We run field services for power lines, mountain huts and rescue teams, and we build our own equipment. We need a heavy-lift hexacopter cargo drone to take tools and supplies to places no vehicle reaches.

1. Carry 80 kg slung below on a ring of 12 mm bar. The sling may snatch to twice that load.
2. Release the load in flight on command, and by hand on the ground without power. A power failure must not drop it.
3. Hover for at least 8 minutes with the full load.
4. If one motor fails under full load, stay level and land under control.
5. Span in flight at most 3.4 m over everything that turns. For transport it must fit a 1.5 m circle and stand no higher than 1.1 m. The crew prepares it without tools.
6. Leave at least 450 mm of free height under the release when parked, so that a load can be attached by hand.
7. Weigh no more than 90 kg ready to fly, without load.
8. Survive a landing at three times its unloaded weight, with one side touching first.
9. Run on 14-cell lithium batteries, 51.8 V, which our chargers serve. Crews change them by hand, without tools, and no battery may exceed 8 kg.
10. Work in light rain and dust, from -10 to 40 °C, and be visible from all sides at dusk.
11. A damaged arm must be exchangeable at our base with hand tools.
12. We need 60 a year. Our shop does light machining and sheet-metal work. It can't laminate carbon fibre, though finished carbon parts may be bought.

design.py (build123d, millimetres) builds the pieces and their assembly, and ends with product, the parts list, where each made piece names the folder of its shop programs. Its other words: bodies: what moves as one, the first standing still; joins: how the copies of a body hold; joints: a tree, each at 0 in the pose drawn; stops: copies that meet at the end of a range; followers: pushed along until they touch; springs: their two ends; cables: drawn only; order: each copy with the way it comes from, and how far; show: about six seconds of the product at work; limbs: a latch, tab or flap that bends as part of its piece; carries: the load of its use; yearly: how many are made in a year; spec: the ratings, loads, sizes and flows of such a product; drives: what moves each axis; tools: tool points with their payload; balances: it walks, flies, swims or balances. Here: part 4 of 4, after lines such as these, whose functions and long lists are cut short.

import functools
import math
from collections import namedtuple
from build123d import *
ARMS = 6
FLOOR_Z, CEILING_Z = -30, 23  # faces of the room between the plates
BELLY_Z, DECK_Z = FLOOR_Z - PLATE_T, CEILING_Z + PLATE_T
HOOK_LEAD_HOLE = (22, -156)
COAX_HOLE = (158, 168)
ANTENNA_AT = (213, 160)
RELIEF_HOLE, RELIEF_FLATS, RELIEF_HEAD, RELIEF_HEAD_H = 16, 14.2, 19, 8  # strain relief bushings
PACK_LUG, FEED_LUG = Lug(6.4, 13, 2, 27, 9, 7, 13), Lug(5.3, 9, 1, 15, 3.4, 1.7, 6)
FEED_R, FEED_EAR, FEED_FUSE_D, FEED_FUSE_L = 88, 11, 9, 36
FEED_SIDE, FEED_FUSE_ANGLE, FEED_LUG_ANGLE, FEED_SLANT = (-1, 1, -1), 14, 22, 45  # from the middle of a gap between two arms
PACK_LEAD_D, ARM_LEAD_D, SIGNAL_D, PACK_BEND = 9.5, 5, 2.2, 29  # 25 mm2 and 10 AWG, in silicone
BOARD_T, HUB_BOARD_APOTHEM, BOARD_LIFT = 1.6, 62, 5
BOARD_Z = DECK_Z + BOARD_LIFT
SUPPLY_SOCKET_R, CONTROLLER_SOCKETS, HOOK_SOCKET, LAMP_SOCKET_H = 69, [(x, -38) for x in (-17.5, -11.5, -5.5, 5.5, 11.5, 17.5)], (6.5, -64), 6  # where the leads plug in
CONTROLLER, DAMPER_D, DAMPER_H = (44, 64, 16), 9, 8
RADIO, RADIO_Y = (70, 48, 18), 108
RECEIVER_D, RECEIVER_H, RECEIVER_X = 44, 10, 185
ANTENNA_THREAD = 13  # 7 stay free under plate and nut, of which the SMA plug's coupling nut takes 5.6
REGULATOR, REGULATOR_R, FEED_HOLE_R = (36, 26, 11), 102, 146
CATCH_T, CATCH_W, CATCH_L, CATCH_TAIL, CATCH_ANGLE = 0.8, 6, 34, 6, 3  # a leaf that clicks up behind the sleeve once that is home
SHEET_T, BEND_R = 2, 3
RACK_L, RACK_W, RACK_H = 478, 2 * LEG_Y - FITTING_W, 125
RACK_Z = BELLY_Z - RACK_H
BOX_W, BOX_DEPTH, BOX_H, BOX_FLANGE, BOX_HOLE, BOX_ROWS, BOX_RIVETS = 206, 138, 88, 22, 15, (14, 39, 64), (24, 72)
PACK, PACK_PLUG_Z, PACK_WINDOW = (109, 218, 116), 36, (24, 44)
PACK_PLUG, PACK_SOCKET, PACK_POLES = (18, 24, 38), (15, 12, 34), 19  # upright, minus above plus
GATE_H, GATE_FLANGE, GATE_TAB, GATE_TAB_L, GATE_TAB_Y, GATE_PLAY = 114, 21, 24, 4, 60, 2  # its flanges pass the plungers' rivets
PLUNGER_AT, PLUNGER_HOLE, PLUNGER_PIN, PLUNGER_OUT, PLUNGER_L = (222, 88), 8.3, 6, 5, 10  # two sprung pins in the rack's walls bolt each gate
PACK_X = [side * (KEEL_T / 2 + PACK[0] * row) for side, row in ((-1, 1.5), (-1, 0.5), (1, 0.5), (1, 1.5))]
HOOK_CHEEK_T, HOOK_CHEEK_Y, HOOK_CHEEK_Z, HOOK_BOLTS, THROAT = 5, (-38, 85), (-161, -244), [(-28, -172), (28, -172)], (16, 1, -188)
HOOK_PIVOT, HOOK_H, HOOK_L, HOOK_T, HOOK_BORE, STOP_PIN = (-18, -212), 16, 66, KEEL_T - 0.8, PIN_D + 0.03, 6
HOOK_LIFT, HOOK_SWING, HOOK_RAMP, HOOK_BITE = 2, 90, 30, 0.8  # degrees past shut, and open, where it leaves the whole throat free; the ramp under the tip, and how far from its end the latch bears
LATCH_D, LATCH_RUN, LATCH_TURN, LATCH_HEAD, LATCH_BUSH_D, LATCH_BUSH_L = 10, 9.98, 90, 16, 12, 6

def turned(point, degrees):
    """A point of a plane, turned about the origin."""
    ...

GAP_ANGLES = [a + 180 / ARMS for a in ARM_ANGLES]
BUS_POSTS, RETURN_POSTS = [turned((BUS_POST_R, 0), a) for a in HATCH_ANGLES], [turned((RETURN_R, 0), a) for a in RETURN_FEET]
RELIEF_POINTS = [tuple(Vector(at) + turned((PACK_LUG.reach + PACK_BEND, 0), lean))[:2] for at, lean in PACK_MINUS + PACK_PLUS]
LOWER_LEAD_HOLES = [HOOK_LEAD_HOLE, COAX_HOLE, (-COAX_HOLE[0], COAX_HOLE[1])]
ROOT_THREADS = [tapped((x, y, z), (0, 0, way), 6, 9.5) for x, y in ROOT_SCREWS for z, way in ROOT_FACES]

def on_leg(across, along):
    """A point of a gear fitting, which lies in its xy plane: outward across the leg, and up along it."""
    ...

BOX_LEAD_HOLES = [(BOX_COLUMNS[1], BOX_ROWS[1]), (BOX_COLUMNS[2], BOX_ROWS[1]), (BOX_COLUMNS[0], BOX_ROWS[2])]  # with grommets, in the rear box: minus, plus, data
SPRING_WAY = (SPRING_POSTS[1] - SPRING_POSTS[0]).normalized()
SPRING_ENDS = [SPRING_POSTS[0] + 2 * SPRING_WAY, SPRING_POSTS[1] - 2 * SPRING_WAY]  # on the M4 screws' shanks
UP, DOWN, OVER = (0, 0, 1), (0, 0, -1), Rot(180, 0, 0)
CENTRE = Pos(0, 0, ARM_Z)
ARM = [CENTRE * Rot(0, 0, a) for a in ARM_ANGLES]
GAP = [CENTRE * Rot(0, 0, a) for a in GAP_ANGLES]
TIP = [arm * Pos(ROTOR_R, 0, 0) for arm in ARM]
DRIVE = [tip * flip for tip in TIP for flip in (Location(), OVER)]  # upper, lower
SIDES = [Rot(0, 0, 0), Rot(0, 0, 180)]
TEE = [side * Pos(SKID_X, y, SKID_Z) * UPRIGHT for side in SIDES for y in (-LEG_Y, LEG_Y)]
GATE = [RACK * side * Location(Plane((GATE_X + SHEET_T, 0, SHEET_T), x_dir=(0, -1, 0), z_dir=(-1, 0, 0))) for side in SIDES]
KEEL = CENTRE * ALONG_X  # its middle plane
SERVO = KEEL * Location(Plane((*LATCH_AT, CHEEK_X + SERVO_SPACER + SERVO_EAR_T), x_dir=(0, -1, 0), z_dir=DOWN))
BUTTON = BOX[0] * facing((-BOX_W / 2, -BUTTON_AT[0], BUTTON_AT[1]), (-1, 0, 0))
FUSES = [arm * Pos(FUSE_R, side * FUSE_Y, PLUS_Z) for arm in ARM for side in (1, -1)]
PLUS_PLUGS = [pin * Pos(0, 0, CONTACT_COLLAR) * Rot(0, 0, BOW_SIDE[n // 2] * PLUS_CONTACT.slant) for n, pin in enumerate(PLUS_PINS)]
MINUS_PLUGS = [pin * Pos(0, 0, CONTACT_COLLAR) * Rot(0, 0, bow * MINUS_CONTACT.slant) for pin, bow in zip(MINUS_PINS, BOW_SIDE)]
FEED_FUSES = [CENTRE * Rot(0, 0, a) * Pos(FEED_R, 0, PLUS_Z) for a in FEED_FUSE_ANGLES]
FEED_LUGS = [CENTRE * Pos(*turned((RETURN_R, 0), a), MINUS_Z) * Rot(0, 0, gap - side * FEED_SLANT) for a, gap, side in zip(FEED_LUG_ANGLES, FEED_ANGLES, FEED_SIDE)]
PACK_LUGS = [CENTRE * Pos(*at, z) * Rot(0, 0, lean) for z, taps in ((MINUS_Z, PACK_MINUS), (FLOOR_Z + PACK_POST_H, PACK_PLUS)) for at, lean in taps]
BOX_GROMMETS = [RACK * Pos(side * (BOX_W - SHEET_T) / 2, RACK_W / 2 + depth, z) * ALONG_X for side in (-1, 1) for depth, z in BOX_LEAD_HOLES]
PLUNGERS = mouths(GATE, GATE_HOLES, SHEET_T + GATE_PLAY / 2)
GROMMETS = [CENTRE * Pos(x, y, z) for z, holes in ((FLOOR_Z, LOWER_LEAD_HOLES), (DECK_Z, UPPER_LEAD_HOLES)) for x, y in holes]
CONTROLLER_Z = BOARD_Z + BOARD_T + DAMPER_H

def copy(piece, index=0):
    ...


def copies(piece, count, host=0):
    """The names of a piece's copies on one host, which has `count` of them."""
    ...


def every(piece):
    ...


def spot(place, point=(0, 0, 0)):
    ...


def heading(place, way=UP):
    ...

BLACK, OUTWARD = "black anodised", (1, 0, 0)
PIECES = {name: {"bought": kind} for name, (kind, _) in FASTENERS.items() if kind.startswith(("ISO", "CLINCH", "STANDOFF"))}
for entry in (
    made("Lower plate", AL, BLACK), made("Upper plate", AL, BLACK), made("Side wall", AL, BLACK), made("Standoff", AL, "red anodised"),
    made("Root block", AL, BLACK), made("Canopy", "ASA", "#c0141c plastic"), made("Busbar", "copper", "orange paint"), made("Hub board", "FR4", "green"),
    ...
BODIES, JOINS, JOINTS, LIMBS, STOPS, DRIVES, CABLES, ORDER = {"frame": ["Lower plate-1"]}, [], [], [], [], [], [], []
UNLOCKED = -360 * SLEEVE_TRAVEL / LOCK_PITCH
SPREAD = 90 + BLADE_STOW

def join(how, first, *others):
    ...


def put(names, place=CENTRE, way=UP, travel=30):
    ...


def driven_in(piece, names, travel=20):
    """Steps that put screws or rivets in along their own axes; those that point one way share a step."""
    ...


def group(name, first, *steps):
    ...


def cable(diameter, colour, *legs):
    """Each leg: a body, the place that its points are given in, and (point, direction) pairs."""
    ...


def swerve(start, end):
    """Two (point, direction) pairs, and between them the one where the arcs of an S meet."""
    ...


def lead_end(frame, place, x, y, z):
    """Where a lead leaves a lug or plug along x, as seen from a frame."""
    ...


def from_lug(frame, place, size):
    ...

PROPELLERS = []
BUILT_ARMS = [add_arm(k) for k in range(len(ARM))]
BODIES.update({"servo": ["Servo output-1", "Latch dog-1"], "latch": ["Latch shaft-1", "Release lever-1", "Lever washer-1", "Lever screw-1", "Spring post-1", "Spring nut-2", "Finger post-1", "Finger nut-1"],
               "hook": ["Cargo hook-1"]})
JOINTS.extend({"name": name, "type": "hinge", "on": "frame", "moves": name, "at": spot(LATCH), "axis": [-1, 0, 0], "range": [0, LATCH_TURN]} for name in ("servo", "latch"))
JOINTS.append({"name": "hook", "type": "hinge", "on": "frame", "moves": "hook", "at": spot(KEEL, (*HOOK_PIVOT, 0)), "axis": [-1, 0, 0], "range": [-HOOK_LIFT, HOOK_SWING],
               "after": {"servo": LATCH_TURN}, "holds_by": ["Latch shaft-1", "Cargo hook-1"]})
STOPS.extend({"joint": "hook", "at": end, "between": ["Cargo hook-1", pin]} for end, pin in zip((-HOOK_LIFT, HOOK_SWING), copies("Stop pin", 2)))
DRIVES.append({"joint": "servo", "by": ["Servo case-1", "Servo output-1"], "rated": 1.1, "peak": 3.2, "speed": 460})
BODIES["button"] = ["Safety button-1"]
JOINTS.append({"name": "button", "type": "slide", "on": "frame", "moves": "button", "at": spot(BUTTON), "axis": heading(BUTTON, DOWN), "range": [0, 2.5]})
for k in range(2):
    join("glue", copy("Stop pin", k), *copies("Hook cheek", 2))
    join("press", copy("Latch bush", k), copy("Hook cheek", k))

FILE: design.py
for k in range(4):
    join("glue", copy("Leg", k), copy("Leg socket", k), copy("Skid tee", k))
    join("glue", copy("Skid tee", k), copy("Skid", k // 2), copy("Brace", (0, 1, 1, 0)[k]))
    join("glue", copy("Foot", k), copy("Skid", k // 2))
    join("stake", copy("Skid tee", k), *copies("Gear rivet", 3, k))
    join("stake", copy("Leg socket", k), copy("Gear rivet", 12 + k))
    join("press", copy("Pack plug", k), copy("Battery pack", k))  # plugs hold by their sprung contacts and pull off by hand
    join("glue", copy("Damper", k), "Hub board-1", "Flight controller-1")
    join("stake", "Rack-1", copy("Plunger body", k))
    BODIES[f"plunger {k + 1}"] = [copy("Plunger pin", k)]
    JOINTS.append({"name": f"plunger {k + 1}", "type": "slide", "on": "frame", "moves": f"plunger {k + 1}", "at": spot(PLUNGERS[k]), "axis": heading(PLUNGERS[k]), "range": [0, PLUNGER_OUT]})
for k in range(2):
    join("glue", copy("Pack pad", 8 + k), copy("Gate", k))
    for host in (copy("Box", k), "Rack-1"):
        join("stake", host, *copies("Box rivet", 4, k))
join("press", "Rack-1", *every("Rack nut"))  # self-clinching, as are the canopy's posts
join("press", "Upper plate-1", *every("Canopy post"))
AVIONICS = [*copies("Satellite receiver", 2), *copies("Avionics regulator", 2), "Servo regulator-1"]
join("glue", "Upper plate-1", *AVIONICS)  # on adhesive pads
join("glue", "Hatch lid-1", "Radio-1")
for pole, count in (("Plus", len(PLUS_PLUGS)), ("Minus", len(MINUS_PLUGS))):
    for k in range(count):
        join("snap", copy(f"{pole} pin", k), copy(f"{pole} plug", k))
join("snap", "Box-2", *copies("Box grommet", len(BOX_GROMMETS)))
LOWER_GROMMETS, UPPER_GROMMETS = (copies("Grommet", len(GROMMETS))[part] for part in (slice(len(LOWER_LEAD_HOLES)), slice(len(LOWER_LEAD_HOLES), None)))
RELIEFS = copies("Strain relief", len(RELIEF_POINTS))
join("snap", "Lower plate-1", *LOWER_GROMMETS, *RELIEFS)
join("snap", "Upper plate-1", *UPPER_GROMMETS)
join("glue", "Lower plate-1", *copies("Pack pad", 4))
join("glue", "Rack-1", *copies("Pack pad", 4, 1))

LEFT, RIGHT, AFT, FORE = (-1, 0, 0), (1, 0, 0), (0, 1, 0), (0, -1, 0)
BRANCHES = len(FUSES)
BARS = [put(copies("Busbar foot", len(RETURN_POSTS)) + copies("Busbar pillar", len(BUS_POSTS)) + copies("Fuse post", BRANCHES) + copies("Pack post", 4), travel=45),
        put(["Busbar-1", "Return bar-1"]), put(every("Busbar screw")), put(RELIEFS, way=DOWN), put(copies("Pack lug", len(PACK_LUGS)))]
WIRING = [  # all of it through the hatches of the closed frame, as in service
    put(copies("Branch fuse", BRANCHES) + copies("Pack fuse", 4) + copies("Feed fuse", 3) + copies("Feed lug", 3), travel=45),
    put(every("Fuse screw") + every("Terminal screw") + every("Pack screw") + copies("Plus pin", BRANCHES) + copies("Minus pin", ARMS), travel=50)]
RELEASE = [
    put(group("left cheek", "Hook cheek-2", put("Latch bush-2", way=LEFT), put(copies("Stop pin", 2), way=RIGHT)), way=LEFT), put("Cargo hook-1", way=RIGHT),
    put(group("right cheek", "Hook cheek-1", put("Latch bush-1", way=RIGHT)), way=RIGHT), put([*every("Cheek bolt"), "Hook screw-1"], way=RIGHT, travel=40),
    put("Hook washer-1", way=LEFT), put(every("Hook nut"), way=LEFT), put("Latch shaft-1", way=RIGHT, travel=35),
    *(put(name, way=LEFT) for name in ("Release lever-1", "Lever washer-1", "Lever screw-1", every("Spring nut"), ["Spring anchor-1", "Spring post-1"])),
    put("Latch spring-1", KEEL, (-SPRING_WAY.Y, SPRING_WAY.X, 0), 20), *(put(name, way=LEFT, travel=40) for name in ("Finger nut-1", "Finger post-1", "Lever guard-1", every("Guard screw"))),
    put(["Latch dog-1", *copies("Servo spacer", 4)], way=RIGHT),
    put(["Servo case-1", "Servo output-1"], way=RIGHT), put(every("Servo screw"), way=RIGHT, travel=55)]
BATTERY_RACK = group("rack", "Rack-1", *driven_in("Rack nut", every("Rack nut"), 130), put("Box-1", way=FORE), put("Box-2", way=AFT), *driven_in("Box rivet", every("Box rivet")),
                     put(["Safety switch-1", "Safety button-1"], way=LEFT, travel=40), {"put": ["Button nut-1"], "path": [[40, 0, 0], [0, 0, -80]]}, put(copies("Pack pad", 4, 1), travel=60),
                     *(put(copies("Box grommet", len(BOX_LEAD_HOLES), k), way=way, travel=15) for k, way in enumerate((LEFT, RIGHT))),
                     *(put([copy("Plunger body", k), copy("Plunger pin", k)], place, travel=20) for k, place in enumerate(PLUNGERS)))
RUNNERS = [group(f"skid {k + 1}", copy("Skid", k), *(step for j in (0, 1) for step in (
    put(copy("Skid tee", 2 * k + j), SIDES[k], (0, 2 * j - 1, 0), 320), put(copy("Foot", 2 * k + j), SIDES[k], (0, 2 * j - 1, 0), 140)))) for k in range(2)]
GEAR = group("landing gear", RUNNERS[0], put(copies("Brace", 2), way=LEFT, travel=40), put(RUNNERS[1], way=LEFT, travel=40),
             *(put(copy(piece, k), TEE[k], on_leg(0, 1), 70) for piece in ("Leg", "Leg socket") for k in range(4)), *driven_in("Gear rivet", every("Gear rivet")))
GATES = [group(f"gate {k + 1}", copy("Gate", k), put(copy("Pack pad", 8 + k), GATE[k])) for k in range(2)]
ORDER += [
    {"put": ["Lower plate-1"]}, put(LOWER_GROMMETS), put(copies("Standoff", ARMS)), put(every("Standoff screw")[0::2], way=DOWN),
    put("Keel-1", way=DOWN), put(every("Keel bolt")),
    *BARS, put(copies("Antenna", 2)), put(copies("Antenna nut", 2), way=DOWN), put(copies("Pack pad", 4), way=DOWN),
    put(BATTERY_RACK, way=DOWN, travel=200), *driven_in("Keel screw", every("Keel screw")),
    put(GEAR, way=DOWN, travel=180), put(every("Leg screw")), *driven_in("Rack screw", every("Rack screw"), 40),
    *RELEASE, put(copies("Side wall", ARMS), travel=60), put(group("deck", "Upper plate-1", put(every("Canopy post"), way=DOWN), put(UPPER_GROMMETS))), put(every("Standoff screw")[1::2]),
    put(copies("Board spacer", 4)), put("Hub board-1"), put(every("Board screw")), put(copies("Damper", 4)), put("Flight controller-1"), put(AVIONICS), *WIRING,
    # Each arm slides into the closed frame, and lies on a trestle until its sixteen screws are tight; it comes off the same way.
    *(step for k, arm in enumerate(BUILT_ARMS) for step in (put(arm, ARM[k], OUTWARD, 100), *driven_in("Root screw", copies("Root screw", len(ROOT_THREADS), k)))),
    put(copies("Plus plug", BRANCHES) + copies("Minus plug", ARMS), travel=45),
    put([group("rear lid", "Hatch lid-1", put("Radio-1")), "Hatch lid-2", "Hatch lid-3"]), put(every("Lid screw")),
    put("Canopy-1", travel=100), put(every("Canopy screw")),
    *(step for n, propeller in enumerate(PROPELLERS) for step in (put(propeller, DRIVE[n]), put(copies("Hub screw", 4, n), DRIVE[n], UP, 45))),
    *(put(copy("Battery pack", k), way=way, travel=RACK_L / 2 + 75 - abs(PACK_X[k])) for k, way in ((1, LEFT), (0, LEFT), (2, RIGHT), (3, RIGHT))),
    *({"put": [gate], "path": [[0, 0, GATE_TAB_L + 0.5], [40 * way, 0, 0]],
       "aside": {copy("Plunger pin", n): [PLUNGER_OUT * v for v in heading(PLUNGERS[n])] for n in (2 * k, 2 * k + 1)}} for k, (gate, way) in enumerate(zip(GATES, (1, -1)))),
    {"put": copies("Pack plug", 4), "path": [[0, 50, 0], [0, 0, -120]]},
]

# Supply rails
#   51.8 V: four 30 Ah packs in parallel; 550 A in loaded hover, for 10 minutes, and 1250 A at full thrust. The packs' plugs are the isolator.
#     A 25 mm2 pair runs from each 250 A plug, through grommets and strain reliefs, to lugs on the bars, with a 200 A slow fuse at both ends: in the pack and on the plus bar.
#     The controllers are set to draw 110 A at most, which is 330 A from each 360 A pack. A data lead gives the flight controller the pack's current and temperature.
#     Every branch has its fuse on the plus bar: 80 A for each motor, 5 A for each regulator.
#   12 V, 5 A, twice: one regulator feeds the hub board, and through it the six lamps and the flight controller's first input; the other feeds only its second input.
#     The flight controller feeds radio and receivers, and gives the hub board's buffers their second 5 V. A sense lead gives it the packs' voltage.
#   7.4 V, 5 A: servo regulator, from the busbars through the hub board to the latch servo.
# Each motor: its own speed controller, 46 A in hover (3200 rpm) and 104 A at full thrust, on a 10 AWG pair from latching plugs on the bars and one signal lead from the hub board,
#   which end in the 100 A supply plug; three 10 AWG phase leads from the stator end in the phase plug. It has no encoder and no brake: the controller reads and brakes the phases.
# Each lamp: a two-core lead from the hub board. Antennas: coaxial leads from the radio.
# Heading comes from the two satellite receivers, 370 apart, since no compass works beside these currents.
# Six plugs and six buffers of the hub board carry the rotors' signals, each for two opposite rotors of one level, so that losing one leaves ten and a level aircraft; all its plugs latch.
# On the ground the safety button enables the hub board's six buffers: released, it takes the signal from all twelve controllers, which stop.
#   Once armed, the flight controller holds the buffers on itself, so that button and lead can't stop the motors in the air; the radio's kill command does.
# The arms' leads are threaded without their plugs' shells, and wear a braided sleeve at fold and port; this is left out
CONTROLLER_MID, INWARD = CONTROLLER_Z + CONTROLLER[2] / 2, LEFT
PLUG_END, PLUG_Z, RELIEF_Z = PACK[1] / 2 + PACK_PLUG[1], RACK_Z + SHEET_T + PACK_PLUG_Z, BELLY_Z - RELIEF_HEAD_H
for k, pack_x in enumerate(PACK_X):
    side, far = math.copysign(1, pack_x), abs(pack_x) > BOX_W / 2
    *power_holes, data_hole = (Vector(side * (BOX_W - SHEET_T) / 2, RACK_W / 2 + depth, RACK_Z + z) for depth, z in BOX_LEAD_HOLES)
    out = Vector(side, 0, 0)
    for n, pole, colour, hole in zip((k, len(PACK_X) + k), (-1, 1), ("black", "red"), power_holes):
        relief, plug = Vector(*RELIEF_POINTS[n], RELIEF_Z), Vector(pack_x, PLUG_END, PLUG_Z - pole * PACK_POLES / 2)
        mouth = from_lug(CENTRE, PACK_LUGS[n], PACK_LUG)
        way, y = (out, hole.Y) if far else (Vector(plug.X - relief.X, 0, plug.Z - relief.Z).normalized(), relief.Y)
        lower, turning = Vector(relief.X, y, hole.Z), (Vector(plug.X, y, plug.Z) - way * PACK_BEND, way)
        below = [(lower + (0, 0, PACK_BEND), DOWN), (lower + out * PACK_BEND, out), *swerve((hole, out), turning)] if far else [turning]  # the outer packs' leads leave by the box's side
        cable(PACK_LEAD_D, colour, ("frame", CENTRE, [mouth, ((relief.X, relief.Y, mouth[0][2] - PACK_BEND), DOWN), (relief, DOWN), *below, ((plug.X, y - PACK_BEND, plug.Z), FORE), (plug, FORE)]))
    x, y, pins = COAX_HOLE[0] - (0 if far else 4), COAX_HOLE[1] - (5 if far else 2.5), Vector(pack_x + 6 * side, PLUG_END, PLUG_Z)
    rise = [((pins.X, y, PLUG_Z + 30), UP)] if far else [(pins + (9 * side, 9, 4), (side, 0, 0.7)), (data_hole, out), ((side * x, y, RELIEF_Z - 15), UP)]
    cable(SIGNAL_D, "grey", ("frame", CENTRE, [
        (pins, AFT), *rise, ((side * x, y, BELLY_Z - 4), UP), ((side * x, y, 18), UP), ((side * (x - 10), y - 10, DECK_Z + 4), (-side, -1, 0)),
        ((side * (x - 85), y - 95, DECK_Z + 16), (-side, -1, 0.15)), ((side * CONTROLLER[0] / 2, y - 140, CONTROLLER_MID), (-side, 0, 0))]))

for gap, side, lug, fuse in zip(GAP[0::2], FEED_SIDE, FEED_LUGS, FEED_FUSES):
    for pole, colour, start in ((1, "red", lead_end(gap, fuse, FEED_FUSE_L, 0, FEED_FUSE_D / 2 + 0.1)), (-1, "black", from_lug(gap, lug, FEED_LUG))):
        y, top = 1.5 * pole * side, DECK_Z + 8
        cable(2, colour, ("frame", gap, [start, ((FEED_HOLE_R - 5, 14 * side, start[0][2]), (0.5, -side, 0)), ((FEED_HOLE_R, y, CEILING_Z + 2), UP), ((FEED_HOLE_R - 10, y, top), INWARD),
                                         ((REGULATOR_R + REGULATOR[0] / 2, y, top), INWARD)]))
        to_board = [((SUPPLY_SOCKET_R - 4, y, BOARD_Z + 4), INWARD)]
        to_controller = [((SUPPLY_SOCKET_R - 6, y, CONTROLLER_MID - 2), (-1, 0, 0.3)), ((CONTROLLER[1] / 2, y, CONTROLLER_MID), INWARD)]
        cable(2, colour, ("frame", gap, [((REGULATOR_R - REGULATOR[0] / 2, y, BOARD_Z + 4), INWARD), *(to_controller if gap is GAP[4] else to_board)]))
for x, y in CONTROLLER_SOCKETS:  # outputs and supply between flight controller and hub board; their loops let the dampers move
    top, bend = CONTROLLER_Z + CONTROLLER[2], 9
    cable(3, "grey", ("frame", CENTRE, [((x, y + 2 * bend, top), UP), ((x, y + bend, top + bend), FORE), ((x, y, top), DOWN), ((x, y, BOARD_Z + BOARD_T + 5), DOWN)]))
cable(2, "grey", ("frame", GAP[0], [((REGULATOR_R - 10, 0, DECK_Z + REGULATOR[2]), (-1, 0, 1)), ((HUB_BOARD_APOTHEM, 0, CONTROLLER_MID), INWARD),
                                    ((CONTROLLER[0] / 2 / math.cos(math.radians(GAP_ANGLES[0])), 0, CONTROLLER_MID), INWARD)]))
cable(3, "black", ("frame", CENTRE, [((0, CONTROLLER[1] / 2, CONTROLLER_MID), AFT), ((0, RADIO_Y - RADIO[1] / 2, DECK_Z + 12), AFT)]))
for side in (1, -1):
    x, y = turned((RECEIVER_D / 2, 0), 150)
    cable(3, "black", ("frame", CENTRE, [((side * (RECEIVER_X + x), y, DECK_Z + 3), (side * x, y, 0)), ((side * 128, 18, DECK_Z + 7), (-side, 0, 0.15)),
                                         ((side * CONTROLLER[0] / 2, 4, CONTROLLER_MID), (-side, 0, 0))]))
    cable(2.5, "black", ("frame", CENTRE, [((side * RADIO[0] / 2, RADIO_Y + 18, DECK_Z + 6), (side, 0, 0)), ((side * 135, 156, DECK_Z + 3), (side, 0.6, 0)), ((side * COAX_HOLE[0], COAX_HOLE[1] + 2, 8), DOWN),
                                           ((side * COAX_HOLE[0], COAX_HOLE[1] + 2, BELLY_Z - 4), DOWN), ((side * 186, 164, BELLY_Z - 30), (side, 0, 0)), ((side * ANTENNA_AT[0], ANTENNA_AT[1], FLOOR_Z - ANTENNA_THREAD), UP)]))
SERVO_LEAD = Vector(spot(CENTRE.inverse() * SERVO, (10.1, 0, -22.7)))
for shift, start in ((2, [(SERVO_LEAD, DOWN), (SERVO_LEAD + (0, -11, -11), FORE), (SERVO_LEAD + (0, -22, 0), UP), ((SERVO_LEAD.X, -20, RACK_Z - 3), FORE), ((SERVO_LEAD.X, -RACK_W / 2, RACK_Z - 3), FORE)]),
                     (-2, [(spot(CENTRE.inverse() * BUTTON, (0, 0, -33)), RIGHT), ((10, -185, -100), (1, 1, 0.6))])):
    x, y = HOOK_LEAD_HOLE[0] + shift, HOOK_LEAD_HOLE[1]
    cable(2.5, "black", ("frame", CENTRE, [*start, ((x, y, BELLY_Z - 12), UP), ((x, y, CEILING_Z), UP), ((x, y + 16, DECK_Z + 9), AFT), ((x, -84, BOARD_Z + 4), (-0.6, 1, 0)),
                                           ((math.copysign(HOOK_SOCKET[0], shift), HOOK_SOCKET[1] + 4, BOARD_Z + 4), AFT)]))

CATCHES = [limb["name"] for limb in LIMBS]
LOCKS, FOLDS, ROTORS, BLADES = ([joint["name"] for joint in JOINTS if test(joint["name"])] for test in (
    lambda name: name.startswith("lock"), lambda name: name.startswith("fold"), lambda name: "rotor" in name and "blade" not in name, lambda name: "blade" in name))
LOAD_AT = spot(KEEL, (THROAT[1], HOOK_PIVOT[1] + HOOK_H / 2 - 2, 0))

product = {
    "name": "Heavy-lift coaxial hexacopter cargo drone",
    "yearly": 60,
    "pieces": PIECES,
    "bodies": BODIES,
    "joins": JOINS,
    "joints": JOINTS,
    "limbs": LIMBS,
    "stops": STOPS,
    "followers": [{"joint": "latch", "between": ["Latch shaft-1", "Latch dog-1"], "toward": -1}],
    "springs": [{"copy": "Latch spring-1", "from": ["frame", spot(KEEL, SPRING_ENDS[0])], "to": ["latch", spot(KEEL, SPRING_ENDS[1])]}],
    "drives": DRIVES,
    "tools": [{"on": "Cargo hook-1", "at": LOAD_AT, "payload_kg": 80}],
    "balances": True,
    "carries": [{"on": ["Cargo hook-1"], "newtons": 785}],
    "cables": CABLES,
    "order": ORDER,
    "show": [
        {"move": dict.fromkeys(CATCHES, CATCH_ANGLE), "seconds": 0.1},
        {"move": dict.fromkeys(LOCKS, UNLOCKED), "seconds": 0.6},
        {"move": dict.fromkeys(FOLDS, 105), "seconds": 1},
        {"move": dict.fromkeys(FOLDS, 0), "seconds": 1},
        {"move": dict.fromkeys(LOCKS, 0), "seconds": 0.6},
        {"move": dict.fromkeys(CATCHES, 0), "seconds": 0.1},
        {"move": dict.fromkeys(BLADES, SPREAD), "seconds": 1},
        {"light": True, "seconds": 0.2},
        {"move": dict.fromkeys(ROTORS, 1080), "seconds": 1.5, "steady": True},
        {"move": {**dict.fromkeys(ROTORS, 1440), "servo": LATCH_TURN}, "seconds": 0.5, "steady": True},
        {"move": {**dict.fromkeys(ROTORS, 1800), "hook": HOOK_SWING}, "seconds": 0.5, "steady": True},
    ],
    "spec": {"grams": 70000, "volts": 51.8, "watts": 28500, "loads": [{"on": "Motor mount-1", "newtons": 416, "way": [0, 0, 1], "at": spot(TIP[0])}]},
}
